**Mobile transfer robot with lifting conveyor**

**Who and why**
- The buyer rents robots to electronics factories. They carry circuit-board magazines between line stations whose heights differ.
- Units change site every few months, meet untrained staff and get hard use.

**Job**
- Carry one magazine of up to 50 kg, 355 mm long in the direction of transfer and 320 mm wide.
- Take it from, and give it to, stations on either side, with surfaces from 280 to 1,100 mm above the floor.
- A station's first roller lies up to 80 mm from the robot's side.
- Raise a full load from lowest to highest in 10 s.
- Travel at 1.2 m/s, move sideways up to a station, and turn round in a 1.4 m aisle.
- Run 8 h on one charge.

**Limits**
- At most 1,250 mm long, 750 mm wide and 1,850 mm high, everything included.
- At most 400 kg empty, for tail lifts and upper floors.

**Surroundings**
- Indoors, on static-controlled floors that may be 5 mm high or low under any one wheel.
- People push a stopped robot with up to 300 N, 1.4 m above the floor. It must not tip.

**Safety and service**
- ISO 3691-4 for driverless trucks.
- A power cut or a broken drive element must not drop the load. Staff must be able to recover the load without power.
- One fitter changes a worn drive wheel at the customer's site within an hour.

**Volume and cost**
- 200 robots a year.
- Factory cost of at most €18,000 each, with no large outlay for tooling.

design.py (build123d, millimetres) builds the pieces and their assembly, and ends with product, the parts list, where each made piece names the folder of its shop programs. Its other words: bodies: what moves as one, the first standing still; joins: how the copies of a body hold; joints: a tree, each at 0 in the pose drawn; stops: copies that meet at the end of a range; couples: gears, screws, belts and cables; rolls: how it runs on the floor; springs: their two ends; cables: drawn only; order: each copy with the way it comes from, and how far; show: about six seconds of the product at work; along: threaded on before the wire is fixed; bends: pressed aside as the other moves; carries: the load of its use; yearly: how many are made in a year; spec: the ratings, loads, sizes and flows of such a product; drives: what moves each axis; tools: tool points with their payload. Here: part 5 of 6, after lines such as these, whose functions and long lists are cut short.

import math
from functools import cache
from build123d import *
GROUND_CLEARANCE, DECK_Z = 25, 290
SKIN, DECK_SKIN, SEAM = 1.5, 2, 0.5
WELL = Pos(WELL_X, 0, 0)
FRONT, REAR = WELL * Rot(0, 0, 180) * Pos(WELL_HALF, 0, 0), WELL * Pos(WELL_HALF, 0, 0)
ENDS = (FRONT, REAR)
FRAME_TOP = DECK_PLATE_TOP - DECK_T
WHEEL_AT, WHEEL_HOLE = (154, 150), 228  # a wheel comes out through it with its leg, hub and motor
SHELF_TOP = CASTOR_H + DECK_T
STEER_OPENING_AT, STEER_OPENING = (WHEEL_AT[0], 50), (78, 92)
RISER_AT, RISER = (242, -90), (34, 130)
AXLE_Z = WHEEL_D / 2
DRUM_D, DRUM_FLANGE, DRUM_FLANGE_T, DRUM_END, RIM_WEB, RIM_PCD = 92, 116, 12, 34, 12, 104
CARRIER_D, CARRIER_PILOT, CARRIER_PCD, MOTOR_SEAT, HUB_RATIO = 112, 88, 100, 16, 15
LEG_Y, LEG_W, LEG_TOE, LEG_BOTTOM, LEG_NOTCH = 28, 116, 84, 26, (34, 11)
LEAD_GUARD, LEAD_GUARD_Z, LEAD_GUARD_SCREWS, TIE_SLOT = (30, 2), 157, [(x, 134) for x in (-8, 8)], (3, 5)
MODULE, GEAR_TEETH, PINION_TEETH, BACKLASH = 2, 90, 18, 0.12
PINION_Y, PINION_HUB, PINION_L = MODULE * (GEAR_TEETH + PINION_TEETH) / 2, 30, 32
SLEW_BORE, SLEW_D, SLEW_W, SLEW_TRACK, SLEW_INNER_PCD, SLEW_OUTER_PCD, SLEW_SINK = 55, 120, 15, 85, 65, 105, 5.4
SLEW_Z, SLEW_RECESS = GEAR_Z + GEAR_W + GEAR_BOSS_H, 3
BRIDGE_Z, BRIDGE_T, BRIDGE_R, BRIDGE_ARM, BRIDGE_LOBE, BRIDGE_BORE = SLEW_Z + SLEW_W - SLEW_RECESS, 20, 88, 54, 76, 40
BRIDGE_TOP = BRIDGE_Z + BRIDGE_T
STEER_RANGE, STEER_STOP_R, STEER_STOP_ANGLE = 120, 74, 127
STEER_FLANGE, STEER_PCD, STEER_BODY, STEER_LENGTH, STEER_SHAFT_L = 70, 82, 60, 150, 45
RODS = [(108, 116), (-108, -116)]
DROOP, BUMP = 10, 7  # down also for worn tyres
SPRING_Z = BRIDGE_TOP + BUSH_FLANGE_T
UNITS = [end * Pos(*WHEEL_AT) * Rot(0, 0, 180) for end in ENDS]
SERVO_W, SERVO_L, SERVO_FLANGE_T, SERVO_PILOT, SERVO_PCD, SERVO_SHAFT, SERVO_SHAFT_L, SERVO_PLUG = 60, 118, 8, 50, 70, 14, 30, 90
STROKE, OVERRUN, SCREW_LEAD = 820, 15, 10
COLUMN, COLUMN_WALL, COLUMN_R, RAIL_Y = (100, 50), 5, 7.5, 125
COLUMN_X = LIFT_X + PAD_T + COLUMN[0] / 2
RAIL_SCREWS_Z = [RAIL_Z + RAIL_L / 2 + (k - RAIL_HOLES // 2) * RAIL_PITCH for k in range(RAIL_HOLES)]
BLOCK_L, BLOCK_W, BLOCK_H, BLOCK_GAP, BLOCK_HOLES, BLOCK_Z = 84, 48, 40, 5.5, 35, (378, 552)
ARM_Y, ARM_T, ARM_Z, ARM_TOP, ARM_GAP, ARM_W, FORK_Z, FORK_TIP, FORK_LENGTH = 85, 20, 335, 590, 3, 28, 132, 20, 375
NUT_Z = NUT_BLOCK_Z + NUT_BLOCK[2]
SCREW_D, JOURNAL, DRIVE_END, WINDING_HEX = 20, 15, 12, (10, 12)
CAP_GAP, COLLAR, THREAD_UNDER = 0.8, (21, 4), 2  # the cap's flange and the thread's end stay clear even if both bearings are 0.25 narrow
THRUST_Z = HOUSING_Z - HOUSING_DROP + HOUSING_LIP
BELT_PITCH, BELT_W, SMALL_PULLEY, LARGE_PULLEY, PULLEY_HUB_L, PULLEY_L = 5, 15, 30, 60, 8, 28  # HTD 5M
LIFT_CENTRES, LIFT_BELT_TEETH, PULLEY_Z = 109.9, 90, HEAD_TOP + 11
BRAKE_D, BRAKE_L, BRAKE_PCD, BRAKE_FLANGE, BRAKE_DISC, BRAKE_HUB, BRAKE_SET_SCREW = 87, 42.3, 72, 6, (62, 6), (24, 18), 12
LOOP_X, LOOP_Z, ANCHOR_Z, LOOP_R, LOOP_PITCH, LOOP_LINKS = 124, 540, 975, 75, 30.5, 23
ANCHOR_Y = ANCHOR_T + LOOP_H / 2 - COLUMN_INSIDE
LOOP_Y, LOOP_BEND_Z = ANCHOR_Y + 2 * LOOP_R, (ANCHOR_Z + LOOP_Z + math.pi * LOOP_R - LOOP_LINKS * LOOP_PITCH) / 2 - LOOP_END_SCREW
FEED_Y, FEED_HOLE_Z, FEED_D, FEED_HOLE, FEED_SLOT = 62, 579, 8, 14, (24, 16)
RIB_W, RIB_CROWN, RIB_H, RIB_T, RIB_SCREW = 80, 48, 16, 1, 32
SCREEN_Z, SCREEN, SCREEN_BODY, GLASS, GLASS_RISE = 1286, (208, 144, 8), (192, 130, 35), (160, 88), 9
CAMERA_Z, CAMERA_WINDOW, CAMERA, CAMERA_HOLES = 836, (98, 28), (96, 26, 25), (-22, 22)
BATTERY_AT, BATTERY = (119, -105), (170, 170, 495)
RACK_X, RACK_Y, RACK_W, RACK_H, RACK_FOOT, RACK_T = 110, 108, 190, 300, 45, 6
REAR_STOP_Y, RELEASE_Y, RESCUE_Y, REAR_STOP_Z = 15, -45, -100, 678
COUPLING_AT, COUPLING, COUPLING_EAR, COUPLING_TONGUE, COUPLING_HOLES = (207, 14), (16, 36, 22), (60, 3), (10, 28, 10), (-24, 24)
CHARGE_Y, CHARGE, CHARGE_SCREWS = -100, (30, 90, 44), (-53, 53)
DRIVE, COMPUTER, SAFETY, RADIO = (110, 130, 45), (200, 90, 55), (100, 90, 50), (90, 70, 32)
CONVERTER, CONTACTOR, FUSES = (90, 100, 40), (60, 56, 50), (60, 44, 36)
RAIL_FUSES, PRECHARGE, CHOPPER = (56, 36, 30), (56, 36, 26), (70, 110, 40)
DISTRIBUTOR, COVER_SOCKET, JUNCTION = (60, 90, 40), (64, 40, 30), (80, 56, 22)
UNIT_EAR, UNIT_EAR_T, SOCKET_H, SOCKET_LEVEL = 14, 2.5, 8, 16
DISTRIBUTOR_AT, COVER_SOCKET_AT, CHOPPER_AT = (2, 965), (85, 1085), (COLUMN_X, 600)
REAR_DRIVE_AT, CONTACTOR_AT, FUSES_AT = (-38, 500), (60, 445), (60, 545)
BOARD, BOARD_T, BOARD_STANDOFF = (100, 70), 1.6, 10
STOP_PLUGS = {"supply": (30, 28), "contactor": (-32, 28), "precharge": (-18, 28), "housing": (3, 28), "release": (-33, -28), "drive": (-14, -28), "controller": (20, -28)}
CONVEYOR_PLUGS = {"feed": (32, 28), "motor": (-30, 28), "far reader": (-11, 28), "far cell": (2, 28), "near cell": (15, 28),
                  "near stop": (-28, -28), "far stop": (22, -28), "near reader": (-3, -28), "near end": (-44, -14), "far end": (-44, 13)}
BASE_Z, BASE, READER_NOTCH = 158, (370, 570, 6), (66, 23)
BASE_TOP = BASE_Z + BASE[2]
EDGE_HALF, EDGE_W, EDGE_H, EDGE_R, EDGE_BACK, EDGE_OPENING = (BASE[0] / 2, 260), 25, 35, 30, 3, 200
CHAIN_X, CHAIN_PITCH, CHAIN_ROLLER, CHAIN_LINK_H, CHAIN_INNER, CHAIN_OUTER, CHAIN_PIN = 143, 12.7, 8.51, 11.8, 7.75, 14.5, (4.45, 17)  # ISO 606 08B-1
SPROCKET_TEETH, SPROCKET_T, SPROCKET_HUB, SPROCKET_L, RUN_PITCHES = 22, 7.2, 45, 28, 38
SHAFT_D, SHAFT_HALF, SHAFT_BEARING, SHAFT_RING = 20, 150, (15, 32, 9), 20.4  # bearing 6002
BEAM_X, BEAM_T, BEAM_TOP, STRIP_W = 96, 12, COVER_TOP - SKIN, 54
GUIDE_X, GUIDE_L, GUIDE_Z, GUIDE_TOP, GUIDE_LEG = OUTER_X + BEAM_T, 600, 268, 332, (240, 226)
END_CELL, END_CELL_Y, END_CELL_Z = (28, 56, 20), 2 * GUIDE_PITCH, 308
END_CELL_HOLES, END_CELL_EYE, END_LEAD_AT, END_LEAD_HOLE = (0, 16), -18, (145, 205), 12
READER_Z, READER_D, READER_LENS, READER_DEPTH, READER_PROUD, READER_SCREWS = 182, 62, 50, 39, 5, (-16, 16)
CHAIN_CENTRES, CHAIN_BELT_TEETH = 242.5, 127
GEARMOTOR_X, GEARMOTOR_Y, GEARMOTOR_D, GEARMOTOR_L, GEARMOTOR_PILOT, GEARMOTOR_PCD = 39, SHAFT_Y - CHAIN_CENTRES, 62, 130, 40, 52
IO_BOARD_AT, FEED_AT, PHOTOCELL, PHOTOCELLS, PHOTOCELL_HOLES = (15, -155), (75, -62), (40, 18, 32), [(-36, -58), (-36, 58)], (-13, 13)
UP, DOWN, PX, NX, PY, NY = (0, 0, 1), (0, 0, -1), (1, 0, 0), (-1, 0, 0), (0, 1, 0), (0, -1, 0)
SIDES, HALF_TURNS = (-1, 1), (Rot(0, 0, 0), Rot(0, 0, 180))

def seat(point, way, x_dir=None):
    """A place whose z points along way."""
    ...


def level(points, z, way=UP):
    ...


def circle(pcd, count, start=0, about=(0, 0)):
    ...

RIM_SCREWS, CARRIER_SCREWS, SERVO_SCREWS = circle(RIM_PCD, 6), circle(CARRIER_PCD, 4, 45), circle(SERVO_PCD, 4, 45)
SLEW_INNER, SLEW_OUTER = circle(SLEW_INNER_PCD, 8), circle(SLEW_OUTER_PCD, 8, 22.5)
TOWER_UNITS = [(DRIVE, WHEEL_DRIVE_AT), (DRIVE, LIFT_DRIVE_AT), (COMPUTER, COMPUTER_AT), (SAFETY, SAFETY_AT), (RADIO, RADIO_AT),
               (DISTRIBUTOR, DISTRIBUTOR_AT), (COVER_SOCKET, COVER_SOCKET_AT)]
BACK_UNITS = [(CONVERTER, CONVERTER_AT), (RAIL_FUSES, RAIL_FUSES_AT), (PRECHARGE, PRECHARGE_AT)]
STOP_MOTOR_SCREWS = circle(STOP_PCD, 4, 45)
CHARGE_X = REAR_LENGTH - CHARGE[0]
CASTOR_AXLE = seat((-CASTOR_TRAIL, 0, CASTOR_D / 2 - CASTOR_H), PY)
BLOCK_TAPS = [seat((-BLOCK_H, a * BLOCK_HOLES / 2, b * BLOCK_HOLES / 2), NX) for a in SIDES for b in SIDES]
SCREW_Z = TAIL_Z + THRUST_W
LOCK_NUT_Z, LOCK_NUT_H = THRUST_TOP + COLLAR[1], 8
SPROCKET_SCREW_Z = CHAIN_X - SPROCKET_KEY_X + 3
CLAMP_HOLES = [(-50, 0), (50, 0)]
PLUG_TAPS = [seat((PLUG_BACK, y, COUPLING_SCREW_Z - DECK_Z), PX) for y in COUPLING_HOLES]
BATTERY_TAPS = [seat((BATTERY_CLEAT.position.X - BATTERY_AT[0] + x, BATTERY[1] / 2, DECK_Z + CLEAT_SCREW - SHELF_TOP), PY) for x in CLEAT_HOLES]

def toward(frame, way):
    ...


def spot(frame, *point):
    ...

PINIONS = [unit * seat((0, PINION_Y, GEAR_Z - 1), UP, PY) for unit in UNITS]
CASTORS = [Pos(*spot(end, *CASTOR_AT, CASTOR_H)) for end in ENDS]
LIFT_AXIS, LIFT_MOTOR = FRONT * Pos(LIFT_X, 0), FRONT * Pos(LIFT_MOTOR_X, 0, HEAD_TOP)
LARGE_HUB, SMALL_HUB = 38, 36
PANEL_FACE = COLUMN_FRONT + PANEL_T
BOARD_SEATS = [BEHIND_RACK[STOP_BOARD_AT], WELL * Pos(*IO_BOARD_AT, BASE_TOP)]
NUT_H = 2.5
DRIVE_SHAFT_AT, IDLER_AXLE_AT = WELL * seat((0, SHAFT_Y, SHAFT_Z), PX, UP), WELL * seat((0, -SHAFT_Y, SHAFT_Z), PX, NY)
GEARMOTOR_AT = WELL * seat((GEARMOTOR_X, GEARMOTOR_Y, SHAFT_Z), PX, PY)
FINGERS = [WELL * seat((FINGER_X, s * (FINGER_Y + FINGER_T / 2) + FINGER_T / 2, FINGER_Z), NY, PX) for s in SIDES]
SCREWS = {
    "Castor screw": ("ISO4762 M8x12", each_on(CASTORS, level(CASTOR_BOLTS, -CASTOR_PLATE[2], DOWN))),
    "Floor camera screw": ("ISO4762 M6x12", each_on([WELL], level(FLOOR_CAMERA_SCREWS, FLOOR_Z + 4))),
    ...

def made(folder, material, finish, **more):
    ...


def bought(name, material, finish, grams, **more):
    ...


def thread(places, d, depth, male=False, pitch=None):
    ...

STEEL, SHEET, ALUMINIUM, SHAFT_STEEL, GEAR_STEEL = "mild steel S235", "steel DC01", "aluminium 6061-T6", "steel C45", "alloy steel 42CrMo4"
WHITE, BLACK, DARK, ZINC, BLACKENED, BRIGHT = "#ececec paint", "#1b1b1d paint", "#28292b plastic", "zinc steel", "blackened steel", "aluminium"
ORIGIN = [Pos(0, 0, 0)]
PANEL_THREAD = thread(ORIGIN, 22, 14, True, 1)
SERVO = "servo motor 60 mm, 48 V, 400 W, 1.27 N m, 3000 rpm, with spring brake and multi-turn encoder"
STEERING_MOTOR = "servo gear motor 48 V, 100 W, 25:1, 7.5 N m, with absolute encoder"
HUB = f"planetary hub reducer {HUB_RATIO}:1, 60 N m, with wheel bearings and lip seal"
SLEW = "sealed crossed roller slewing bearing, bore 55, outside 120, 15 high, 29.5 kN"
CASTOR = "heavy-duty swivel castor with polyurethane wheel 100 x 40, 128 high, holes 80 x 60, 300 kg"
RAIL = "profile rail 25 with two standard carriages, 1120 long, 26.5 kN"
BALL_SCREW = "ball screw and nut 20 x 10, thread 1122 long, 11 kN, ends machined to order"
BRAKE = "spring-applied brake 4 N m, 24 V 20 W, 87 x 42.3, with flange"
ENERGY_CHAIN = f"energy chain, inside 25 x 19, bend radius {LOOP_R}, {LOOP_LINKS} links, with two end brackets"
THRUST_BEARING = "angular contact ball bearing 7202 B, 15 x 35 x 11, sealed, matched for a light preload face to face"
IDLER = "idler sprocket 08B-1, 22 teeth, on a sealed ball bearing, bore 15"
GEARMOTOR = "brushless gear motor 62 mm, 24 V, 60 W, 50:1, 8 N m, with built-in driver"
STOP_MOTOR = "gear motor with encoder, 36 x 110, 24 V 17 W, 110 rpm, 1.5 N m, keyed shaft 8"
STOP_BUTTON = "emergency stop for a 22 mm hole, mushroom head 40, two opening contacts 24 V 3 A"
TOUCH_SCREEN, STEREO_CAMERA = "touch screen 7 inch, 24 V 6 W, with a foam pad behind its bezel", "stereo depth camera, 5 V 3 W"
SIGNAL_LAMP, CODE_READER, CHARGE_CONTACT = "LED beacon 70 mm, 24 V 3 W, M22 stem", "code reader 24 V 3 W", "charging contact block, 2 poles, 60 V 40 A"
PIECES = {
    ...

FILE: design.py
    "Middle rib": made("middle_rib", SHEET, WHITE),
    "Side rib": made("side_rib", SHEET, WHITE),
    "Tower shell": made("tower_shell", SHEET, WHITE),
    "Tower cap": made("tower_cap", SHEET, WHITE),
    "Screen clamp": made("screen_clamp", SHEET, ZINC),
    "Stop cup": made("stop_cup", "PA12", DARK),
    "Side window": made("side_window", "acrylic", DARK),
    "Front window": made("front_window", "acrylic", DARK),
    "Front skirt": made("front_skirt", SHEET, WHITE),
    "Front deck": made("front_deck", SHEET, WHITE),
    "Rear skirt": made("rear_skirt", SHEET, WHITE),
    "Rear lid": made("rear_lid", SHEET, WHITE),
    "Lid rim": made("lid_rim", SHEET, WHITE),
    "Sill": made("sill", SHEET, WHITE),
    "Guard foot": made("guard_foot", ALUMINIUM, BLACK),
    "Guard post": made("guard_post", ALUMINIUM, BLACK),
    "Guard roof": made("guard_roof", ALUMINIUM, BLACK),
    "Battery cleat": made("battery_cleat", STEEL, ZINC),
    "Housing cleat": made("housing_cleat", STEEL, ZINC),
    "Rack": made("rack", STEEL, ZINC),
    "Housing shell": made("housing_shell", SHEET, WHITE),
    "Housing wall": made("housing_wall", SHEET, WHITE),
    "Housing cap": made("housing_cap", SHEET, WHITE),
    "Stop board": made("stop_board", "FR4", "green plastic"),
    "Conveyor board": made("conveyor_board", "FR4", "green plastic"),
    "Conveyor base": made("conveyor_base", ALUMINIUM, BRIGHT),
    "Left beam": made("left_beam", ALUMINIUM, BLACK),
    "Right beam": made("right_beam", ALUMINIUM, BLACK),
    "Outer beam": made("outer_beam", ALUMINIUM, BLACK),
    "Wear strip": made("wear_strip", "acetal (POM)", "black plastic"),
    "Return strip": made("return_strip", "acetal (POM)", "black plastic"),
    "Nip guard": made("nip_guard", "PA12", DARK),
    "Mirrored nip guard": made("mirrored_nip_guard", "PA12", DARK),
    "Guide": made("guide", ALUMINIUM, BRIGHT),
    "Drive shaft": made("drive_shaft", SHAFT_STEEL, "steel"),
    "Idler axle": made("idler_axle", SHAFT_STEEL, "steel"),
    "Idler spacer": made("idler_spacer", SHAFT_STEEL, BLACKENED),
    "Gearmotor bracket": made("gearmotor_bracket", STEEL, ZINC),
    "Stop block": made("stop_block", ALUMINIUM, BRIGHT),
    "Stop finger": made("stop_finger", "structural steel S355", ZINC),
    "End cover": made("end_cover", SHEET, "#2b2b2d paint"),
    "Deck sheet": made("deck_sheet", "stainless steel 304", "stainless steel"),

    "Floor camera": bought("floor code camera 24 V 4 W, with its own light", "aluminium", BLACK, 260),
    "Static strap": bought("conductive rubber earthing strap 24 x 2", "rubber", "black rubber", 5),
    "Castor plate": bought(CASTOR, "steel", ZINC, 340),
    "Castor fork": bought(CASTOR, "steel", ZINC, 405),
    "Castor wheel": bought(CASTOR, "PA6", "#8c2a1c plastic", 260),
    "Home switch": bought("inductive proximity switch M12, 24 V, 4 mm range", "brass", "nickel", 25, threads=thread([Pos(0, 0, BRIDGE_T)], 12, BRIDGE_T, True, 1)),
    "Stop pin": {"bought": "ISO2338 8x24"},  # meets the steering pin just beyond the controller's range
    "Steering pin": {"bought": "ISO2338 8x24"},
    "Mast dowel": {"bought": "ISO2338 8x24"},
    "Leg dowel": {"bought": "ISO2338 6x24"},
    "Slew outer ring": bought(SLEW, "steel", "steel", 631),
    "Slew inner ring": bought(SLEW, "steel", "steel", 369, threads=thread(level(SLEW_INNER, SLEW_W), 5, SLEW_W)),
    "Steering motor": bought(STEERING_MOTOR, "aluminium", BLACK, 1500),
    "Steering motor shaft": bought(STEERING_MOTOR, "steel", "steel", 95),
    "Hub carrier": bought(HUB, "steel", "steel", 1500, threads=thread(level(CARRIER_SCREWS, LEG_Y), 6, 14) + thread(level(SERVO_SCREWS, MOTOR_SEAT), 5, 9)),
    "Hub drum": bought(HUB, "steel", "steel", 1300, threads=thread(level(RIM_SCREWS, DRUM_FLANGE_T / 2), 5, DRUM_FLANGE_T)),
    "Hub sun": bought(HUB, "steel", "steel", 90),
    "Tyre": bought("polyurethane tread ring for bonding, 150 x 48, bore 130, 93 Shore A, 350 kg", "TPU", "#d9772a plastic", 250),
    "Servo": bought(SERVO, "aluminium", BLACK, 1500),
    "Servo shaft": bought(SERVO, "steel", "steel", 75),
    "Rail": bought(RAIL, "steel", "steel", 3590),
    "Rail block": bought(RAIL, "steel", "steel", 510, threads=thread(BLOCK_TAPS, 6, 8.5)),
    "Buffer": bought("polyurethane end buffer 25 x 12, one stud M6 x 12, 4 kN", "TPU", "black rubber", 14, threads=thread(ORIGIN, 6, 12, True)),
    "Ball screw": bought(BALL_SCREW, "steel", "steel", 2600, threads=thread([Pos(0, 0, PULLEY_Z - 1 - SCREW_Z)], JOURNAL, PULLEY_Z - 1 - LOCK_NUT_Z + THREAD_UNDER, True, 1)),
    "Ball nut": bought(BALL_SCREW, "steel", "steel", 338),
    "Lift brake": bought(BRAKE, "steel", BLACKENED, 1080),
    "Brake disc": bought(BRAKE, "aluminium", "grey plastic", 40),
    "Brake hub": bought("splined hub for a 4 N m spring-applied brake, bore 12 with keyway", "steel", "steel", 40,
                        threads=thread([seat((BRAKE_HUB[0] / 2, 0, BRAKE_SET_SCREW), PX)], 4, (BRAKE_HUB[0] - DRIVE_END) / 2)),
    "Tail outer ring": {"bought": "BEARING 6202"},
    "Tail inner ring": {"bought": "BEARING 6202"},
    "Thrust outer ring": bought(THRUST_BEARING, "steel", "steel", 32),
    "Thrust inner ring": bought(THRUST_BEARING, "steel", "steel", 14),
    "Lock nut": bought("self-locking shaft nut M15x1, 25 x 8", "steel", BLACKENED, 18, threads=thread([Pos(0, 0, LOCK_NUT_H)], JOURNAL, LOCK_NUT_H, pitch=1)),
    **{name: bought(f"timing pulley HTD 5M, {teeth} teeth, 15 mm belt, bore {bore} with keyway", "aluminium", BRIGHT, grams,
                    threads=thread([seat((hub / 2, 0, PULLEY_HUB_L / 2), PX)], 5, (hub - bore) / 2))
       for name, teeth, bore, hub, grams in (("Screw pulley", LARGE_PULLEY, DRIVE_END, LARGE_HUB, 390), ("Motor pulley", SMALL_PULLEY, SERVO_SHAFT, SMALL_HUB, 95),
                                             ("Shaft pulley", SMALL_PULLEY, SHAFT_D, LARGE_HUB, 88))},
    **{name: bought(f"timing belt round-tooth 5 mm, 15 wide, endless, {teeth * BELT_PITCH} long, {teeth} teeth", "rubber", "black rubber", grams, flexible=True)
       for name, teeth, grams in (("Lift belt", LIFT_BELT_TEETH, 26), ("Conveyor belt", CHAIN_BELT_TEETH, 37))},
    "Energy chain": bought(ENERGY_CHAIN, "PA6", "black plastic", 270),
    "Chain end": bought(ENERGY_CHAIN, "PA6", "black plastic", 14),
    "Feed grommet": bought("rubber grommet, bore 8, for a hole of 14 in 6 mm", "rubber", "black rubber", 2),
    "Narrow brush": bought("self-adhesive strip brush, nylon bristles 26, 1127 long", "PA6", "black plastic", 45, flexible=True),
    "Wide brush": bought("self-adhesive strip brush, nylon bristles 44, 1127 long", "PA6", "black plastic", 70, flexible=True),
    "Limit switch": bought("inductive safety sensor, flat, 24 V, 5 mm range, two outputs that are on only while it is clear", "PBT-GF30", "#d9a21b plastic", 20),
    "Zone switch": bought("inductive safety sensor, flat, 24 V, 5 mm range, two outputs that are on only while it is covered", "PBT-GF30", "#d9a21b plastic", 20),
    "Servo drive": bought("servo drive 48 V, two channels, 15 A and 45 A peak, with brake output, brake release input that feeds the brake directly, safe torque off and safely limited speed",
                          "aluminium", BLACK, 700),
    "Lift drive": bought("servo drive for a hoisting axis 48 V, 15 A and 45 A peak, with safe brake control on two outputs, safe torque off and safely limited speed", "aluminium", BLACK, 700),
    "Safety edge": bought("rubber safety edge 25 x 35 on an aluminium back, bent to a frame, 24 V, contact strip with end resistor, trips at 3 mm and 50 N, 12 mm overtravel",
                          "rubber EPDM", "#141414 rubber", 780),
    "Hole plug": bought("snap-in blanking cap, for a hole of 22 in 1.5 sheet, flat head 26.5", "PA6", "#ececec plastic", 1.2),
    "Rescue socket": bought("panel socket for a 22 mm hole, 2 poles, 24 V 4 A, with screw cap", "PA6", "black plastic", 18, threads=PANEL_THREAD),
    "Housing socket": bought("blind-mate drawer socket, 8 poles, 24 V 5 A", "PBT-GF30", "black plastic", 16),
    "Housing plug": bought("blind-mate drawer plug, 8 poles, 24 V 5 A, floating 1.5 mm", "PBT-GF30", "black plastic", 26, threads=thread(PLUG_TAPS, 4, 8)),
    "Computer": bought("navigation computer 24 V 25 W, fanless, with lamp outputs", "aluminium", BRIGHT, 1200),
    "Safety controller": bought("safety controller 24 V 5 W, with safe outputs 8 A", "PC-ABS", "#e2b616 plastic", 350),
    "Radio unit": bought("wireless client 24 V 6 W", "aluminium", "grey paint", 250),
    "Distributor": bought("24 V distributor with four electronic fuses, 4 A, 8 A, 1 A and 4 A", "PA6", "grey plastic", 160),
    "Cover socket": bought("panel interface module with a locking hybrid socket, 24 poles", "PA6", "grey plastic", 70),
    "Cover junction": bought("junction box with nine sockets and one hybrid trunk lead", "PA6", "black plastic", 110),
    "Brake chopper": bought("brake chopper with resistor, 60 V threshold, 100 W, 2 kW for a second", "aluminium", BRIGHT, 450),
    "Camera": bought(STEREO_CAMERA, "aluminium", BLACK, 75, threads=thread(level([(x, 0) for x in CAMERA_HOLES], 0, DOWN), 4, 8)),
    "Camera face": bought(STEREO_CAMERA, "glass", "#55575a plastic", 5),
    "Screen": bought(TOUCH_SCREEN, "PC-ABS", "#202022 plastic", 650, threads=thread(level(CLAMP_HOLES, -SCREEN_BODY[2], DOWN), 4, 8)),
    "Screen glass": bought(TOUCH_SCREEN, "glass", "#343537 plastic", 50),
    "Button": bought("push button 22 mm, square head, 24 V, 1 NO", "PA6", "#1c1c1e plastic", 25, threads=PANEL_THREAD),
    "Stop button": bought(STOP_BUTTON, "PA6", "black plastic", 40, threads=PANEL_THREAD),
    "Stop head": bought(STOP_BUTTON, "PA6", "#e0281e plastic", 15),
    "Panel nut": bought("hex lock nut M22x1, 26 across flats, 2.5 high", "brass", "nickel", 4, threads=thread([Pos(0, 0, NUT_H)], 22, NUT_H, pitch=1)),
    "Beacon base": bought(SIGNAL_LAMP, "PC-ABS", "#1c1c1e plastic", 110, threads=PANEL_THREAD),
    "Beacon lens": bought(SIGNAL_LAMP, "PC", "#f0f0f0 plastic", 35),
    "Lamp strip": bought("self-adhesive LED status strip 24 V 2 W", "FR4", "white plastic", 10),
    "Weld stud": bought("weld stud M4 x 10, ISO 13918 PT, steel 4.8, copper plated", "steel", "copper", 1.1, threads=thread([Pos(0, 0, 10)], 4, 8, True)),
    "Speaker": bought("speaker 66 mm, 8 ohm, 5 W", "steel", BLACK, 150),
    "Speaker nut": {"bought": "ISO4032 M4"},
    "Bumper": bought("rubber safety edge 15 x 25 on a steel back, with two-wire contact strip, 24 V", "rubber EPDM", "#141414 rubber", 480),
    "Antenna": bought("flat wireless antenna 66 mm, 2.4 and 5 GHz, M12 stem", "ABS", "#4a4b4d plastic", 30, threads=thread([Pos(0, 0, -2)], 12, 14, True, 1)),
    "Scanner": bought("safety laser scanner 270 degrees, 24 V 4 W", "PC", "#1c1c1e plastic", 250),
    "Front scanner": bought("safety laser scanner 270 degrees, long range, 24 V 4 W", "PC", "#1c1c1e plastic", 260),
    "Charge block": bought(CHARGE_CONTACT, "PA6", "black plastic", 190),
    "Plus pad": bought(CHARGE_CONTACT, "copper", "copper", 25),
    "Minus pad": bought(CHARGE_CONTACT, "copper", "copper", 25),
    "Battery": bought("lithium iron phosphate battery 48 V 50 Ah, 80 A, with protection, thermistor, fuse, on/off input and switched charge port", "steel", "#2f3d52 paint", 23000, threads=thread(BATTERY_TAPS, 5, 10)),
    "Contactor": bought("main contactor 48 V 100 A, coil 24 V 4 W, with mirror contact", "PA6", "grey plastic", 380),
    "Precharge unit": bought("precharge module 48 V, 47 ohm, with a contact that closes at 90 % of the battery's voltage", "aluminium", BLACK, 90),
    "Rail fuses": bought("electronic fuses 24 V, two channels, 10 A and 3 A", "PA6", "black plastic", 60),
    "Fuse block": bought("fuse block 58 V, fuses 30 A time-lag and 10 A", "PA6", "black plastic", 120),
    "Converter": bought("DC converter 48 V to 24 V, 12 A", "aluminium", BRIGHT, 480),
    "Standoff": bought("brass board standoff M3, 10 high, with a 6 mm stud", "brass", "brass", 2.2,
                       threads=thread([Pos(0, 0, -0.75)], 3, 5.25, True) + thread([Pos(0, 0, BOARD_STANDOFF)], 3, 6)),
    "Grip": bought("snap-in recessed grip 94 x 41", "ABS", "#1c1c1e plastic", 22),
    "Sprocket key": bought("parallel key DIN6885 A 5 x 5 x 20, steel C45", "steel", "steel", 3.7),
    "Pulley key": bought("parallel key DIN6885 A 6 x 6 x 20, steel C45", "steel", "steel", 5.3),
    "Shaft outer ring": {"bought": "BEARING 6002"},
    "Shaft inner ring": {"bought": "BEARING 6002"},
    "Sprocket": bought("sprocket 08B-1, 22 teeth, bore 15, keyway 5", "steel", "steel", 550,
                       threads=thread([seat((SPROCKET_HUB / 2, 0, SPROCKET_SCREW_Z), PX)], 5, (SPROCKET_HUB - SHAFT_BEARING[0]) / 2)),
    "Idler race": bought(IDLER, "steel", "steel", 25),
    "Idler sprocket": bought(IDLER, "steel", "steel", 350),
    "Idler washer": bought("large or penny washer ISO7093 M6, 18 x 1.6, zinc steel", "steel", ZINC, 2.8),
    "Plate chain": bought("roller chain 08B-1 with top plates 32 wide, 98 pitches", "steel", "stainless steel", 1750),
    "Gearmotor": bought(GEARMOTOR, "aluminium", BLACK, 1500, threads=thread(level(circle(GEARMOTOR_PCD, 4, 45), 0), 5, 10)),
    "Gearmotor shaft": bought(GEARMOTOR, "steel", "steel", 80),
    "Stop motor": bought(STOP_MOTOR, "steel", "steel", 403, threads=thread(level(STOP_MOTOR_SCREWS, 0), 3, 7)),
    "Stop motor shaft": bought(STOP_MOTOR, "steel", "steel", 18),
    "Code reader": bought(CODE_READER, "aluminium", "#e2711d paint", 190, threads=thread(level([(x, -11) for x in READER_SCREWS], BASE_TOP - READER_Z, DOWN), 4, 8)),
    "Reader glass": bought(CODE_READER, "glass", "#303032 plastic", 12),
    "Photocell": bought("photoelectric sensor with background suppression, 24 V, spot 6 mm, set to 120 mm", "PBT-GF30", "#2c4f8f plastic", 35, threads=thread(level([(x, 0) for x in PHOTOCELL_HOLES], 0, DOWN), 4, 8)),
    "End photocell": bought("photoelectric sensor with background suppression, 24 V, set to 340 mm", "PBT-GF30", "#1c1c1e plastic", 40),
    "Finger pad": bought("self-adhesive polyurethane pad 10 x 24 x 3, 70 Shore A", "TPU", "black rubber", 0.8),
    **{name: {"bought": size, **({"finish": BLACKENED} if size.startswith("ISO7380") else {})} for name, (size, _) in SCREWS.items()},
}

# ================================================================ copies, bodies and joins
COPIES = {name: len(places) for name, (_, places) in SCREWS.items()}
for count, names in {
    2: "Bulkhead, Side plate, Web, Shelf, Castor plate, Castor fork, Castor wheel, Bridge, Home switch, Steering pin, Slew outer ring, Slew inner ring, "
       "Steering gear, Steering motor, Steering motor shaft, Pinion, Leg, Leg flange, Hub carrier, Hub drum, Hub sun, Rim, Tyre, Rail pad, Mast dowel, Rail, Fork arm, "
       "Thrust outer ring, Thrust inner ring, Motor pulley, Stop button, Stop head, Sill, Bumper, Antenna, Guard foot, Guard post, Guard roof, Lead guard, Chain end, "
       "Side rib, Servo drive, Nip guard, Mirrored nip guard, "
       "Fixed bush, Guide bush, Rear spring, Housing cleat, Grip, Outer beam, Wear strip, Return strip, Guide, Sprocket key, Shaft outer ring, Shaft inner ring, Sprocket, Idler spacer, Idler race, "
       "Idler sprocket, Idler washer, Plate chain, Stop block, Stop motor, Stop motor shaft, Stop finger, Finger pad, Code reader, Reader glass, Photocell, End photocell, End cover",
    3: "Servo, Servo shaft, Button",
    4: "Skirt lug, Well bearer, Limit switch, Guide rod, Brake post, Stop pin, Leg dowel, Shell bracket, Rail block, Buffer, Side window, Weld stud, Speaker nut",
    5: "Lamp strip",
    7: "Panel nut",
    8: "Standoff",
}.items():
    COPIES.update(dict.fromkeys(names.split(", "), count))


def every(names):
    """All copies of the pieces in a list such as "Web, Shelf"; "Web-2" is one copy and "Servo screw-5:8" a run of them."""
    found = []
    for entry in names.split(", "):
        name, _, run = entry.partition("-")
        first, last = (int(v) for v in (run.split(":") * 2)[:2]) if run else (1, COPIES.get(name, 1))
        found += [f"{name}-{k}" for k in range(first, last + 1)]
    return found


def share(names, k, among=2):
    """The copies that belong to one of several like units, counted from 0."""
    runs = [every(name) for name in names.split(", ")]
    return [copy for run in runs for copy in run[k * len(run) // among:(k + 1) * len(run) // among]]


def joined(kind, first, second):
    """Joins the copies of two lists in pairs; the shorter list's copies each serve several."""
    a, b = every(first), every(second)
    count = max(len(a), len(b))
    return [[a[k * len(a) // count], b[k * len(b) // count], kind] for k in range(count)]


UNIT_NAMES, STOP_NAMES, IDLER_NAMES = ("front", "rear"), ("near stop", "far stop"), ("left idler", "right idler")
BODIES = {
    "chassis": every("Floor plate"),
    "rear bridge": every("Guide bush") + share("Bridge, Home switch, Stop pin, Slew outer ring, Outer ring screw, Steering motor, Steering motor screw", 1),
}
BRIDGES = ("chassis", "rear bridge")  # what carries each steering bearing
for k, end in enumerate(UNIT_NAMES):
    BODIES |= {
        f"{end} fork": share("Slew inner ring, Steering gear, Steering pin, Inner ring screw, Leg, Leg flange, Leg dowel, Leg screw, Lead guard, Lead guard screw, "
                             "Hub carrier, Carrier screw, Servo-1:2, Servo screw-1:8", k),
        f"{end} pinion": share("Pinion, Steering motor shaft, Pinion set screw", k),
        f"{end} wheel": share("Hub drum, Rim, Tyre, Rim screw", k),
        f"{end} rotor": share("Hub sun, Servo shaft-1:2", k),
        f"{end} castor": share("Castor fork", k),
        f"{end} castor wheel": share("Castor wheel", k),
    }
BODIES |= {
    "carriage": every(
        "Carriage plate, Fork arm, Rail block, Block screw, Nut block, Nut block screw, Ball nut, Ball nut screw, Loop arm, Loop arm screw, Chain end-2, Moving end screw, "
        "Conveyor base, Safety edge, Edge screw, Nip guard, Mirrored nip guard, Nip guard screw, Feed grommet, Fork screw, Return strip, Return strip screw, End photocell, End photocell screw, "
        "Left beam, Right beam, Outer beam, Beam screw, Wear strip, Strip bolt, Guide, Guide screw, Shaft outer ring, Idler axle, Jack screw, Idler spacer, Idler race, "
        "Idler washer, Idler screw, Plate chain, Gearmotor bracket, Gearmotor, Gearmotor screw, Gearmotor foot screw, Conveyor belt, Stop block, Stop block screw, Stop motor, "
        "Stop motor screw, Code reader, Reader glass, Photocell, Base screw, Standoff-5:8, Conveyor board, Board screw-5:8, End cover, Cover screw, Deck sheet, Deck sheet screw"),
    "lift screw": every("Ball screw, Tail inner ring, Thrust inner ring, Thrust collar, Lock nut, Screw pulley, Pulley set screw-1, Brake hub, Brake set screw, Brake disc"),
    "lift rotor": every("Servo shaft-3, Motor pulley-1, Pulley set screw-2"),
    "conveyor shaft": every("Drive shaft, Shaft inner ring, Sprocket, Sprocket key, Sprocket set screw, Shaft pulley, Pulley key, Pulley set screw-4"),
    "conveyor rotor": every("Gearmotor shaft, Motor pulley-2, Pulley set screw-3"),
    **{name: share("Idler sprocket", k) for k, name in enumerate(IDLER_NAMES)},
    **{name: share("Stop finger, Finger pad, Stop motor shaft", k) for k, name in enumerate(STOP_NAMES)},
}

COLUMNS = "Anchor column, Switch column"
JOINS = [
    *joined("weld", "Bulkhead, Side plate, Web, Skirt lug", "Floor plate"),
    *joined("weld", "Side plate", "Bulkhead-1"), *joined("weld", "Side plate", "Bulkhead-2"),
    *joined("weld", "Web", "Bulkhead"), *joined("weld", "Shelf", "Bulkhead"), *joined("weld", "Shelf", "Web"),
    *joined("weld", COLUMNS, "Mast foot"), *joined("weld", COLUMNS, "Mast head"), *joined("weld", "Rail pad", COLUMNS), *joined("weld", "Shell bracket", COLUMNS),
    *joined("weld", "Well bearer", "Bulkhead-1"), *joined("weld", "Well bearer", "Bulkhead-2"),
    *joined("weld", "Fork arm", "Carriage plate"), *joined("weld", "Leg flange", "Leg"), *joined("weld", "Middle rib, Side rib", "Inner panel"),
    *joined("weld", "Tower cap", "Tower shell"), *joined("weld", "Front skirt", "Front deck, Weld stud"), *joined("weld", "Lid rim", "Rear lid"),
    *joined("glue", "Narrow brush, Wide brush", "Inner panel"),
    *joined("weld", "Housing wall, Housing cap", "Housing shell"), *joined("weld", "Housing cap", "Housing wall"),
    *joined("press", "Fixed bush, Guide bush", "Bridge"), *joined("press", "Shaft inner ring", "Drive shaft"),
    *joined("press", "Tail inner ring", "Ball screw"),
    # The pins are m6 in H7 and are also set with retaining compound
    *joined("press", "Stop pin", "Bridge"), *joined("press", "Steering pin", "Steering gear"), *joined("press", "Leg dowel", "Steering gear"), *joined("press", "Mast dowel", "Front deck plate"),
    *joined("glue", "Side window", "Tower shell"), *joined("glue", "Front window", "Front skirt"), *joined("glue", "Lamp strip", "Side window, Front window"),
    *joined("glue", "Tyre", "Rim"), *joined("glue", "Finger pad", "Stop finger"),
    *joined("snap", "Stop cup", "Tower shell"), *joined("snap", "Grip", "Housing shell"), *joined("snap", "Hole plug", "Tower cap"),
]


# ================================================================ axes and drives
def hinge(name, on, moves, frame, **more):
    return {"name": name, "type": "hinge", "on": on, "moves": moves, "at": spot(frame, 0, 0, 0), "axis": toward(frame, UP), **more}


def slide(name, on, moves, frame, travel, **more):
    return {**hinge(name, on, moves, frame, range=travel, **more), "type": "slide"}


def stop(joint, at, pair):
    return {"joint": joint, "at": at, "between": every(pair)}


def drive(joint, by, rated, peak, speed, brake=False):
    return {"joint": joint, "by": every(by), "rated": rated, "peak": peak, "speed": speed, "brake": brake}


JOINTS = [
    slide("lift", "chassis", "carriage", LIFT_AXIS * Pos(0, 0, NUT_Z), [-OVERRUN, STROKE + OVERRUN]),
    hinge("lift screw", "chassis", "lift screw", LIFT_AXIS * Pos(0, 0, THRUST_Z)),
    hinge("lift rotor", "chassis", "lift rotor", LIFT_MOTOR),
    hinge("conveyor", "carriage", "conveyor shaft", DRIVE_SHAFT_AT),
    hinge("conveyor rotor", "carriage", "conveyor rotor", GEARMOTOR_AT),
    *[hinge(name, "carriage", name, IDLER_AXLE_AT * Pos(0, 0, s * CHAIN_X)) for name, s in zip(IDLER_NAMES, SIDES)],
    *[hinge(name, "carriage", name, seat(spot(at, 0, 0, 0), PY), range=[0, 90]) for name, at in zip(STOP_NAMES, FINGERS)],
    slide("rear suspension", "chassis", "rear bridge", UNITS[1] * Pos(*RODS[0], BRIDGE_Z), [-DROOP, BUMP]),  # droops where the floor falls away
]
END_STOPS = [
    stop("lift", -OVERRUN, "Carriage plate, Buffer-1"), stop("lift", STROKE + OVERRUN, "Carriage plate, Buffer-3"),
    stop("rear suspension", -DROOP, "Guide bush-2, Guide rod-4"), stop("rear suspension", BUMP, "Guide bush-2, Rear deck plate"),
    *[stop(name, 0, f"Stop finger-{k}, Stop block-{k}") for k, name in enumerate(STOP_NAMES, 1)],
]
COUPLES = [
    {"follows": "lift screw", "drive": "lift", "ratio": -360 / SCREW_LEAD, "between": every("Ball screw, Ball nut"), "unit": True},
    {"follows": "lift rotor", "drive": "lift screw", "ratio": LARGE_PULLEY / SMALL_PULLEY, "between": every("Motor pulley-1, Screw pulley"), "belt": "Lift belt-1"},
    {"follows": "conveyor rotor", "drive": "conveyor", "between": every("Motor pulley-2, Shaft pulley"), "belt": "Conveyor belt-1"},
    *[{"follows": name, "drive": "conveyor", "between": share("Idler sprocket, Sprocket", k), "belt": f"Plate chain-{k + 1}"} for k, name in enumerate(IDLER_NAMES)],
]
DRIVES = [
    drive("lift", "Servo-3, Servo shaft-3", 1390, 4100, 200, brake=True),
    drive("conveyor", "Gearmotor, Gearmotor shaft", 8, 10, 360),
    *[drive(name, f"Stop motor-{k}, Stop motor shaft-{k}", 1.5, 1.8, 180) for k, name in enumerate(STOP_NAMES, 1)],
]
SPRINGS = [{"copy": copy, "from": ["rear bridge", spot(UNITS[1], *rod, SPRING_Z)], "to": ["chassis", spot(UNITS[1], *rod, FRAME_TOP)]} for copy, rod in zip(every("Rear spring"), RODS)]
for k, (end, unit, bridge, castor) in enumerate(zip(UNIT_NAMES, UNITS, BRIDGES, CASTORS)):
    axle, n = seat(spot(unit, 0, 0, AXLE_Z), PY), k + 1
    JOINTS += [
        hinge(f"{end} steering", bridge, f"{end} fork", unit * Pos(0, 0, SLEW_Z), range=[-STEER_RANGE, STEER_RANGE]),
        hinge(f"{end} pinion", bridge, f"{end} pinion", PINIONS[k]),
        hinge(f"{end} travel", f"{end} fork", f"{end} wheel", axle),
        hinge(f"{end} rotor", f"{end} fork", f"{end} rotor", axle),
        hinge(f"{end} castor swivel", "chassis", f"{end} castor", castor),
        hinge(f"{end} castor wheel", f"{end} castor", f"{end} castor wheel", castor * CASTOR_AXLE),
    ]
    COUPLES += [
        {"follows": f"{end} pinion", "drive": f"{end} steering", "ratio": -GEAR_TEETH / PINION_TEETH, "between": share("Pinion, Steering gear", k)},
        {"follows": f"{end} rotor", "drive": f"{end} travel", "ratio": -HUB_RATIO, "between": share("Hub sun, Hub drum", k), "unit": True},
    ]
    DRIVES += [drive(f"{end} travel", f"Servo-{n}, Servo shaft-{n}", 17.5, 52, 1070, brake=True), drive(f"{end} steering", f"Steering motor-{n}, Steering motor shaft-{n}", 35, 100, 90)]


# ================================================================ order of assembly
def put(copies, way=UP, travel=50, **more):
    return {"put": every(copies) if isinstance(copies, str) else copies, "from": list(way), "travel": travel, **more}


def reach_in(copies, way, travel, from_side):
    return {"put": every(copies) if isinstance(copies, str) else copies, "path": [[travel * v for v in way], [160 * v for v in from_side]]}


def group(name, way, travel, *steps):
    return [{"group": name, "steps": list(steps)}, put([f"@{name}"], way, travel)]


def drive_in(copies, from_side=None):
    """Screws go in along their own axes, one step for each direction; between two walls they are first brought in from the side."""
    ways = {}
    for copy in every(copies) if isinstance(copies, str) else copies:
        name, number = copy.rsplit("-", 1)
        size, places = SCREWS[name]
        ways.setdefault((toward(places[int(number) - 1], UP), int(size.split("x")[1]) + 2), []).append(copy)
    return [reach_in(batch, way, travel + 15, from_side) if from_side else put(batch, way, travel) for (way, travel), batch in ways.items()]


def both_sides(names, way, travel=50):
    """The first copy comes from against way, the second from way."""
    return [put(share(names, k), [s * v for v in way], travel) for k, s in enumerate(SIDES)]


def wheel_unit_steps(k, bushes):
    mine = lambda names: share(names, k)
    return group(
        f"{UNIT_NAMES[k]} wheel unit", UP, 290,
        put(mine("Bridge")), put(bushes, UP, 60), put(mine("Stop pin"), DOWN), put(mine("Home switch")),
        put(mine("Slew outer ring, Slew inner ring"), DOWN), *drive_in(mine("Outer ring screw")),
        *group(f"{UNIT_NAMES[k]} gear", DOWN, 50, put(mine("Steering gear")), put(mine("Steering pin")), put(mine("Leg dowel"), DOWN)), *drive_in(mine("Inner ring screw")),
        *group(f"{UNIT_NAMES[k]} steering drive", UP, 70, put(mine("Steering motor, Steering motor shaft")), put(mine("Pinion"), DOWN), *drive_in(mine("Pinion set screw"))),
        *drive_in(mine("Steering motor screw")))


def wheel_drive_steps(k):
    """The last to go in, from below: for a new tyre it comes out again by four screws and its plug."""
    mine, name, inboard, outboard = (lambda names: share(names, k)), f"{UNIT_NAMES[k]} wheel drive", toward(UNITS[k], PY), toward(UNITS[k], NY)
    steps = [put(mine("Hub carrier, Hub drum, Hub sun")), put(mine("Servo-1:2, Servo shaft-1:2"), inboard, 60), *drive_in(mine("Servo screw-1:8")),
             *group(f"{UNIT_NAMES[k]} wheel", outboard, 70, put(mine("Rim")), put(mine("Tyre"), outboard, 60)), *drive_in(mine("Rim screw")),
             *group(f"{UNIT_NAMES[k]} leg", inboard, 200, put(mine("Leg")), put(mine("Leg flange"))), *drive_in(mine("Carrier screw")), put(mine("Lead guard")), *drive_in(mine("Lead guard screw"))]
    return [{"group": name, "steps": steps}, {"put": [f"@{name}"], "path": [[0, 0, -10], [34 * v for v in outboard], [0, 0, -170]]}, *drive_in(mine("Leg screw"))]


def stop_steps(k, inward):
    return group(STOP_NAMES[k], UP, 50, put(share("Stop block", k)), put(share("Stop finger", k), PX), put(share("Stop motor, Stop motor shaft", k), inward),
                 *drive_in(share("Stop motor screw", k)), put(share("Finger pad", k), inward, 10))


def guard_steps(k, scanner):
    return group(f"{UNIT_NAMES[k]} scanner", UP, 70, put(share("Guard foot", k)), put(scanner), put(share("Guard post", k)), *drive_in(share("Guard foot screw", k)))


UNDER_BLOCKS = [copy for copy, z in zip(every("Rail screw"), RAIL_SCREWS_Z * 2) if any(abs(z - block) < BLOCK_L / 2 + 5 for block in BLOCK_Z)]
BLOCKS_ASIDE = {copy: [0, 0, 400] for copy in every("Rail block")}

# "wound": each belt is laid round slack and then tensioned, and each chain is closed with its connecting link
FRAME_STEPS = [
    put("Floor plate"), put("Bulkhead"), put("Side plate", UP, 250), put("Web", UP, 250), put("Shelf", UP, 150), put("Skirt lug"), put("Well bearer", UP, 200),
    *[put(share("Castor plate, Castor fork, Castor wheel", k), DOWN, 140) for k in range(2)], *drive_in("Castor screw"),
    put("Floor camera"), put("Static strap", DOWN), *drive_in("Floor camera screw, Strap screw"),
    put("Guide rod"), *drive_in("Rod foot screw"),
    *wheel_unit_steps(0, "Fixed bush"), *wheel_unit_steps(1, "Guide bush"), put("Rear spring", UP, 60),
    put("Charge block, Plus pad, Minus pad"), *drive_in("Charge block screw"),
    put("Front deck plate, Rear deck plate", UP, 110), *drive_in("Deck screw, Rod head screw"), put("Mast dowel"),
    put("Well floor", UP, 200), *drive_in("Well screw"),
]
MAST_STEPS = group(
    "mast", UP, 200,
    put("Mast foot"), put(COLUMNS), put("Mast head"), put("Rail pad", PX), *both_sides("Shell bracket", NY),
    reach_in("Buffer-1:2", UP, 15, PX), reach_in("Buffer-3:4", DOWN, 15, PX), reach_in("Limit switch, Zone switch", PY, 10, NX), *drive_in("Switch screw", NX),
    *[put(share("Rail, Rail block", k), PX, 70) for k in range(2)],
    *drive_in([copy for copy in every("Rail screw") if copy not in UNDER_BLOCKS]), put(UNDER_BLOCKS, PX, 45, aside=BLOCKS_ASIDE),
    reach_in("Tail housing", UP, 25, PX), *drive_in("Tail housing screw", PX),
    *group("carriage", PX, 140, put("Carriage plate"), put("Fork arm", PX), put("Nut block", NX), put("Loop arm", NX), *drive_in("Nut block screw, Loop arm screw")),
    *drive_in("Block screw"),
    *group("screw", UP, 1170, put("Ball screw, Ball nut"), put("Tail outer ring, Tail inner ring", DOWN)),  # the bearing is pressed on at the bench, by its inner ring
    *drive_in("Ball nut screw-1:3", NX), *drive_in("Ball nut screw-4:6", NX),
    put("Thrust housing", UP, 130), *drive_in("Thrust housing screw"),
    *[put(share("Thrust outer ring, Thrust inner ring", k), UP, 120) for k in range(2)],
    put("Thrust collar", UP, 100), put("Lock nut", UP, 100), put("Thrust cap", UP, 100), *drive_in("Thrust cap screw"),
    put("Screw pulley", UP, 90), *drive_in("Pulley set screw-1"),
    *group("lift drive", UP, 170, put("Motor plate"), put("Servo-3, Servo shaft-3", DOWN), *drive_in("Servo screw-9:12"), put("Motor pulley-1"), *drive_in("Pulley set screw-2")),
    {"put": every("Lift belt"), "in_place": "wound"}, *drive_in("Motor plate screw"),
    put("Brake post"), put("Brake plate", UP, 60), *drive_in("Brake post screw"), put("Brake hub"), *drive_in("Brake set screw"), put("Lift brake, Brake disc"), *drive_in("Brake screw"),
    put("Loop anchor", NX, 90), put("Energy chain, Chain end", NX, 90), reach_in("Fixed end screw", NY, 40, NX), reach_in("Moving end screw", PY, 40, NX), *drive_in("Anchor screw", NX),
) + drive_in("Mast bolt")

TOWER_STEPS = [
    put("Electrical panel", NX), *drive_in("Panel screw"), put("Servo drive-1, Lift drive, Computer, Safety controller, Radio unit, Distributor, Cover socket", NX), *drive_in("Tower unit screw"),
    put("Brake chopper", PY), *drive_in("Chopper screw"),
    *group("camera", NX, 50, put("Camera bracket"), put("Camera, Camera face", NX), *drive_in("Camera screw")), *drive_in("Camera bracket screw"),
    *group("front cover", NX, 345, put("Front skirt"), put("Front deck"), put("Weld stud", PX, 20), put("Speaker", PX, 20), put("Speaker nut", PX, 15),
           *group("front window", NX, 20, put("Front window"), put("Lamp strip-5", PX))),
    *group("tower cover", NX, 285, put("Tower shell"), put("Tower cap"), put("Beacon base, Beacon lens"), put("Panel nut-5", DOWN, 20),
           put("Screen, Screen glass", NX), put("Screen clamp", PX), put("Cover junction", PX), *drive_in("Screen screw"), put("Button-1:2", NX), put("Panel nut-3:4", PX, 40),
           put("Stop cup", NX), put("Stop button-1, Stop head-1", NX, 80), put("Panel nut-1", PX),
           *both_sides("Side window", NY, 20), *both_sides("Lamp strip-1:4", PY, 20)),
    *drive_in("Tower screw"), put("Hole plug", UP, 15),
    # The inner panel comes off by itself, for greasing the nut and the blocks
    *group("inner panel", PX, 60, put("Inner panel"), put("Middle rib, Side rib", PX)), *drive_in("Inner panel screw"),
    *[{"put": every(name), "path": [[RIB_T + 0.2, 0, 0], [0, s * (ARM_T + 4), 0], [160, 0, 0]]} for name, s in zip(("Narrow brush", "Wide brush"), SIDES)],
]
REAR_STEPS = [
    put("Rear skirt", PX, 305), *group("rear lid", UP, 110, put("Rear lid"), put("Lid rim", DOWN)), *drive_in("Lid screw, Skirt screw"),
    put("Battery", UP, 240), put("Battery cleat, Housing cleat, Housing socket"), *drive_in("Cleat screw, Battery screw, Socket screw"),
    *group("rack", UP, 100, put("Rack"), put("Servo drive-2, Contactor, Fuse block", NY), *drive_in("Rack unit screw")), *drive_in("Rack screw"),
    put("Converter, Rail fuses, Precharge unit", PY), *drive_in("Converter screw, Module screw"), put("Standoff-1:4", PY), put("Stop board", PY), *drive_in("Board screw-1:4"),
    *group("housing", UP, 420, put("Housing shell"), put("Housing wall", NX), put("Housing cap"), *both_sides("Grip", PY),
           put("Stop button-2, Stop head-2", PX, 60), put("Button-3, Rescue socket", PX), put("Panel nut-2, Panel nut-6:7", NX), put("Housing plug", NX), *drive_in("Plug screw")),
    *drive_in("Housing screw"),
]
CONVEYOR_STEPS = group(
    "conveyor", UP, 200,
    put("Conveyor base"), put("Feed grommet"), put("Code reader-1, Reader glass-1"), put("Code reader-2, Reader glass-2"), put("Photocell"),
    put("Return strip, Nip guard, Mirrored nip guard"), *drive_in("Return strip screw, Nip guard screw"), put("Standoff-5:8"), put("Conveyor board"), *drive_in("Board screw-5:8"),
    *group("conveyor drive", UP, 50, put("Gearmotor bracket"), put("Gearmotor, Gearmotor shaft", NX), *drive_in("Gearmotor screw"), put("Motor pulley-2", PX), *drive_in("Pulley set screw-3")),
    *group("beams", UP, 130,
           put("Drive shaft"), put("Pulley key"), put("Shaft pulley", PX, 100), *drive_in("Pulley set screw-4"), {"put": every("Conveyor belt"), "in_place": "wound"},
           *both_sides("Shaft outer ring, Shaft inner ring", PX, 60), put("Left beam", NX, 60), put("Idler axle", PX, 70), put("Right beam", PX, 60), *drive_in("Jack screw"),
           *stop_steps(0, PY), *stop_steps(1, NY), *drive_in("Stop block screw"),
           put("Sprocket key"), *both_sides("Sprocket", PX), *drive_in("Sprocket set screw"),
           *both_sides("Idler spacer", PX), *both_sides("Idler race, Idler sprocket", PX), *both_sides("Idler washer", PX), *drive_in("Idler screw"),
           *both_sides("Wear strip", NX), *both_sides("Outer beam", NX), *drive_in("Strip bolt"), {"put": every("Plate chain"), "in_place": "wound"}),
    *drive_in("Beam screw, Base screw, Gearmotor foot screw"), *both_sides("Guide", NX), *drive_in("Guide screw"), put("End photocell", NX), *drive_in("End photocell screw"),
    put("Safety edge", DOWN), put("Edge screw", DOWN, EDGE_H + 10),
) + [*drive_in("Fork screw"), *both_sides("End cover", NY), put("Deck sheet"), *drive_in("Cover screw, Deck sheet screw")]
OUTSIDE_STEPS = [
    *both_sides("Sill", PY), *drive_in("Sill screw"), *both_sides("Bumper", NX, 500), *drive_in("Bumper screw"), put("Antenna"),
    *guard_steps(0, "Front scanner"), *guard_steps(1, "Scanner"), *drive_in("Scanner screw"), put("Guard roof"), *drive_in("Guard roof screw"),
    *wheel_drive_steps(0), *wheel_drive_steps(1),
]


# ================================================================ cables
def run(frame, *points, on="chassis"):
    return [(on, Vector(spot(frame, *point))) for point in points]


def cable(d, *runs, finish="black rubber"):
    """A lead along straight runs, with each corner rounded to a little over three diameters."""
    bodies, points = zip(*[point for part in runs for point in part])
    ways = [(b - a).normalized() for a, b in zip(points, points[1:])]
    through = [(bodies[0], points[0], ways[0])]
    for body, corner, before, after in zip(bodies[1:], points[1:], ways, ways[1:]):
        lead = 3.25 * d * math.tan(math.radians(before.get_angle(after)) / 2)
        through += [(body, corner - before * lead, before), (body, corner + after * lead, after)] if lead > 0.1 else [(body, corner, after)]
    through.append((bodies[-1], points[-1], ways[-1]))
    return {"d": d, "finish": finish, "through": [[body, [round(v, 2) for v in point], [round(v, 4) for v in way]] for body, point, way in through]}


def sockets(size, at):
    """The heights of a unit's lower and upper row of sockets."""
    return at[1] - size[1] / 2 - SOCKET_H, at[1] + size[1] / 2 + SOCKET_H


LAYER, RACK_LAYER, BACK_LAYER = PANEL_FACE + SOCKET_LEVEL, RACK_Y - SOCKET_LEVEL, RACK_Y + RACK_T + SOCKET_LEVEL
(DRIVE_IN, DRIVE_OUT), (COMPUTER_IN, COMPUTER_OUT), (SAFETY_IN, SAFETY_OUT) = (sockets(*unit) for unit in TOWER_UNITS[1:4])
(RADIO_IN, RADIO_OUT), (DISTRIBUTOR_IN, DISTRIBUTOR_OUT), (SOCKET_LOW, SOCKET_HIGH) = (sockets(*unit) for unit in TOWER_UNITS[4:])
(REAR_DRIVE_IN, REAR_DRIVE_OUT), (CONTACTOR_OUT, CONTACTOR_IN) = sockets(DRIVE, REAR_DRIVE_AT), sockets(CONTACTOR, CONTACTOR_AT)
(FUSES_OUT, FUSES_IN), (CHOPPER_IN, _) = sockets(FUSES, FUSES_AT), sockets(CHOPPER, CHOPPER_AT)
(CONVERTER_LOW, CONVERTER_HIGH), (RAIL_LOW, RAIL_HIGH), (PRECHARGE_LOW, PRECHARGE_HIGH) = (sockets(*unit) for unit in BACK_UNITS)
JUNCTION_X, JUNCTION_Z, CHOPPER_Y = 224, SCREEN_Z - JUNCTION[1] / 2, -RAIL_Y - COLUMN[1] / 2 - SOCKET_LEVEL
POLE_Z, ROOF_Z, DUCT_X, DUCT_Z, RISER_X, LANE = SHELF_TOP + BATTERY[2] - 28, 704, 25, 68, RISER_AT[0], 20
BOARD_FACE, STEER_PLUG_Z, OPENING_X = BOARD_STANDOFF + BOARD_T, BRIDGE_TOP + STEER_LENGTH, STEER_OPENING_AT[0]


def trunk(lane):
    """From beside the battery, under the well and up the front of the mast."""
    rear, cross, front = -64 - LANE * lane, -50 - LANE * lane, -144 + LANE * lane
    return run(REAR, (DUCT_X, rear, DUCT_Z)) + run(WELL, (cross, rear, DUCT_Z), (cross, -front, DUCT_Z)) + run(FRONT, (DUCT_X, front, DUCT_Z), (DUCT_X, front, 200), (RISER_X, front, 200))


def plug(k, name, rise, on="chassis"):
    """Comes down on a board's connector from rise above the board."""
    x, y = (STOP_PLUGS, CONVEYOR_PLUGS)[k][name]
    return run(BOARD_SEATS[k], (x, y, BOARD_FACE + rise), (x, y, BOARD_FACE), on=on)


def wheel_unit_leads(k, travel, steering, home):
    unit, end, fork, bridge = UNITS[k], ENDS[k], f"{UNIT_NAMES[k]} fork", BRIDGES[k]
    plug_y, plug_z = MOTOR_SEAT + SERVO_PLUG, AXLE_Z + SERVO_W / 2 + 12
    slack = run(unit, (0, 0, 250), (0, -56, 250), (-56, -56, 250), (-56, WHEEL_AT[1] - 85, 250), on=bridge)  # a loose turn that takes up the steering
    return [
        cable(8, run(unit, (0, plug_y, plug_z), (0, plug_y, LEAD_GUARD_Z + 4), (0, 0, LEAD_GUARD_Z + 4), on=fork), slack, run(end, (OPENING_X, 85, 250), *travel), finish="orange rubber"),
        cable(6, run(unit, (0, PINION_Y, STEER_PLUG_Z), on=bridge), run(end, *steering), finish="orange rubber"),
        cable(4, run(unit, (STEER_STOP_R, 0, BRIDGE_Z + 36), (STEER_STOP_R, 0, 258), on=bridge), run(end, (128, 80, 258), *home)),
    ]


def carriage_lead(d, *points, to, rise):
    return cable(d, run(WELL, *points, on="carriage"), plug(1, to, rise, "carriage"))


def end_cell_lead(side):
    """Down the guide, through the outer beam, between the chain's two runs and in at the inner beam's window."""
    x, (y, z) = -GUIDE_X - BEAM_T - END_CELL[2] / 2, END_LEAD_AT
    return [(x, side * END_CELL_Y, END_CELL_Z - END_CELL[1] / 2), (x, side * END_CELL_Y, z), (x, side * y, z), (-72, side * y, z)]


def chain_lead(d, x, above, below):
    above, below = cable(d, run(FRONT, *above, (x, ANCHOR_Y, above[-1][2]), (x, ANCHOR_Y, ANCHOR_Z))), cable(d, run(FRONT, (x, LOOP_Y, LOOP_Z), on="carriage"), *below)
    bend = [["chassis", spot(FRONT, x, ANCHOR_Y, LOOP_BEND_Z), DOWN], ["chassis", spot(FRONT, x, ANCHOR_Y + LOOP_R, LOOP_BEND_Z - LOOP_R), toward(FRONT, PY)],
            ["chassis", spot(FRONT, x, LOOP_Y, LOOP_BEND_Z), UP]]
    return {**above, "through": above["through"] + bend + below["through"]}


def down_the_fork(x, z, out, low):
    """From the energy chain through the carriage's plate and the wide brush, to beneath the conveyor."""
    return run(FRONT, (x, LOOP_Y, z), (out, FEED_Y, z), (out, FEED_Y, low), on="carriage")


def housing_lead(x, y, below, turn, pin):
    """From the underside of a control in the housing's rear wall to the plug below it."""
    pin += COUPLING_AT[1]
    return cable(4, run(REAR, (x, y, REAR_STOP_Z - below), (x, y, turn), (PLUG_X, pin, turn), (PLUG_X, pin, DECK_Z + 2 * COUPLING[2] + SEAM)))


PLUG_X, EDGE_LANE, EDGE_LEAD_Y, EDGE_LEAD_Z = COUPLING_AT[0] + 2, LOOP_X + FEED_D, -48, BASE_Z - 12

# Rails:
#   48 V, 17 A in use, 60 A for a second: battery (on and off by one push button) -> fuse block (30 A time-lag) -> main contactor -> three servo drives, by 2 x 4 mm2 leads.
#     The precharge unit lies across the contactor and lets it close only on a filled bus; the chopper takes the braking energy that the battery cannot.
#   Charging, 27 A: the contacts go by 2 x 4 mm2 to the battery's charge port, which stays dead until it senses the charger.
#   24 V, 12 A: fuse block (10 A) -> converter -> rail fuses: 3 A and 0.5 mm2 to the stop board (with the rack drive's logic and brake), 10 A and 2.5 mm2 to the distributor.
#     The distributor feeds the computer (4 A), the safety controller (8 A, 1.5 mm2; it switches the carriage's supply), the radio (1 A) and the tower drives' logic and brakes (4 A).
# Motors, brakes and encoders (one hybrid lead each, 1.5 mm2 for 30 A peak):
#   front travel and steering servos and home switch: tower wheel drive; rear ones: rack drive; lift servo and the brake on the screw: lift drive.
#   The brake on the screw holds 4 N m against the full load's 1.5. It closes at every halt, and at once if the motor loses the carriage's weight (a broken belt).
#   The lift drive has no release input, and opens its brakes only under torque. Without power the lift is wound by the screw's hexagon, through the closed brakes.
#   conveyor gearmotor (built-in driver, 4 A), both stop motors with their encoders: conveyor board, fed with 24 V and CAN through the energy chain.
#   A load creeps at 100 mm/s once it covers both middle cells; a finger rises, and the lift or the wheels move, only with both end cells clear; the chains back off 5 mm before a finger folds.
# Stop circuit, in two channels: both stop buttons, bumpers, scanners, the safety edge, the five lift switches and the reset button are inputs of the safety controller, which latches a stop until reset.
#   Scanner: the drives ramp down, then safe torque off, and the brakes close at rest; the contactor stays in.
#   Button, bumper or final limit: a quick ramp, and after 0.8 s at most safe torque off in all three drives; the carriage's supply is cut and the stop board's two relays drop the contactor.
#   The relays' force-guided contacts and the contactor's mirror contact must all report open before a reset is taken.
#   Out of the low zone the controller selects the drives' safely limited speed, 0.3 m/s, with ramps of 0.5 m/s2 even in a stop; sideways travel is always that slow.
#   Safety edge: the lift stops at 5 m/s2, within 8 mm from 200 mm/s, rises 50 mm and only then is switched off; the edge gives 12 mm.
#   The two inner limit switches select the lift's safely limited 50 mm/s for the lowest 170 and the top 50 mm. From that speed it stops in 2 mm.
#   The final limits trip 8 mm beyond the stroke and 7 before the buffers; while reset is held, the lift may creep off them, inward only.
#   A limit switch is on while it is clear and the zone switch while it is covered, so a broken lead always reads as the stricter state.
#   With the contactor open, the button beside the rear stop releases both wheel brakes for as long as it is held, so that the vehicle can be pushed.
#   It is wired to the two wheel drives only, each by its own lead. With a flat battery it takes its 24 V, 1 A from the rescue socket beside it.
# Screen, lamps, beacon, both cameras and speaker: computer. Antennas: radio unit. There is no fan: the drives shed their heat into their plates.
# All that is built into the tower's cover goes to its junction, and from there by one plug with a loop long enough to draw the cover off.
# The leads of the rear housing stay in it, and end in a plug that parts as the housing is lifted.
CABLES = [
    *[cable(8, run(REAR, (x, -85, POLE_Z), (x, -85, ROOF_Z), (x, RACK_LAYER, ROOF_Z), (x, RACK_LAYER, FUSES_IN)), finish=colour) for x, colour in ((158, "red rubber"), (168, "black rubber"))],
    *[cable(8, run(REAR, (x, RACK_LAYER, FUSES_OUT), (x, RACK_LAYER, CONTACTOR_IN)), finish=colour) for x, colour in ((160, "red rubber"), (172, "black rubber"))],
    cable(10, run(REAR, (CHARGE_X, CHARGE_Y, 162), (232, CHARGE_Y, 162), (232, -237, 175), (24, -237, 175), (24, -168, 175), (24, -168, 670), (80, -125, 670), (80, -125, POLE_Z))),
    cable(10, run(REAR, (161, RACK_LAYER, CONTACTOR_OUT), (161, RACK_LAYER, 374), (95, RACK_LAYER, 374), (95, RACK_LAYER, REAR_DRIVE_IN))),
    cable(10, run(REAR, (181, RACK_LAYER, CONTACTOR_OUT), (186, RACK_LAYER, 345), (186, 5, 345), (DUCT_X, 5, 345), (DUCT_X, -64, 345)), trunk(0),
          run(FRONT, (RISER_X, -144, 360), (LAYER, -95, 440), (LAYER, -95, DRIVE_IN))),
    cable(10, run(FRONT, (LAYER, -34, DRIVE_IN), (LAYER, -34, 452), (LAYER, 34, 452), (LAYER, 34, DRIVE_IN))),
    cable(6, run(REAR, (181, RACK_LAYER, FUSES_IN), (181, RACK_LAYER, ROOF_Z + 6), (112, BACK_LAYER, ROOF_Z + 6), (112, BACK_LAYER, CONVERTER_HIGH))),
    cable(4, run(REAR, (183, BACK_LAYER, PRECHARGE_LOW), (183, BACK_LAYER, 500), (211, BACK_LAYER, 500), (211, RACK_LAYER, 500), (183, RACK_LAYER, 500), (183, RACK_LAYER, CONTACTOR_IN))),
    cable(6, run(FRONT, (COLUMN_X, CHOPPER_Y, CHOPPER_IN), (COLUMN_X, CHOPPER_Y, 460), (LAYER, CHOPPER_Y, 460), (LAYER, -104, 460), (LAYER, -104, DRIVE_IN))),

    cable(8, run(REAR, (108, BACK_LAYER, CONVERTER_LOW), (108, BACK_LAYER, 402), (164, BACK_LAYER, 402), (164, BACK_LAYER, RAIL_LOW))),
    cable(4, run(REAR, (180, BACK_LAYER, RAIL_LOW), (180, BACK_LAYER, 412), (180, BACK_LAYER + 28, 412), (80, BACK_LAYER + 28, 412)), plug(0, "supply", 32.4)),
    cable(8, run(REAR, (172, BACK_LAYER, RAIL_HIGH), (172, BACK_LAYER, 508), (172, BACK_LAYER + 54, 508), (172, BACK_LAYER + 54, ROOF_Z), (70, BACK_LAYER + 54, ROOF_Z), (DUCT_X, -84, ROOF_Z)), trunk(1),
          run(FRONT, (RISER_X, -124, 690), (262, -124, 730), (262, -56, 790), (262, -56, 885), (LAYER, -9, 885), (LAYER, -9, DISTRIBUTOR_IN))),
    cable(5, run(FRONT, (LAYER, 13, DISTRIBUTOR_IN), (LAYER, 13, 893), (LAYER, 50, 893), (LAYER, 50, COMPUTER_OUT))),
    cable(5, run(FRONT, (LAYER, 3, DISTRIBUTOR_IN), (LAYER, 3, 893), (240, 60, 893), (240, 60, 660), (LAYER, 56, 660), (LAYER, 56, DRIVE_OUT))),
    cable(6, run(FRONT, (LAYER, -8, DISTRIBUTOR_OUT), (LAYER, -8, 1040), (LAYER, -53, 1040), (LAYER, -53, SAFETY_OUT))),
    cable(4, run(FRONT, (LAYER, 12, DISTRIBUTOR_OUT), (LAYER, 12, 1036), (LAYER, 58, 1036), (LAYER, 58, RADIO_OUT))),

    cable(4, run(REAR, (170, RACK_LAYER, CONTACTOR_OUT), (170, RACK_LAYER, 390), (211, RACK_LAYER, 390), (211, BACK_LAYER + 25, 390)), plug(0, "contactor", 30)),
    cable(4, run(REAR, (162, BACK_LAYER, PRECHARGE_HIGH), (162, BACK_LAYER, 596), (162, BACK_LAYER + 47, 596)), plug(0, "precharge", 51)),
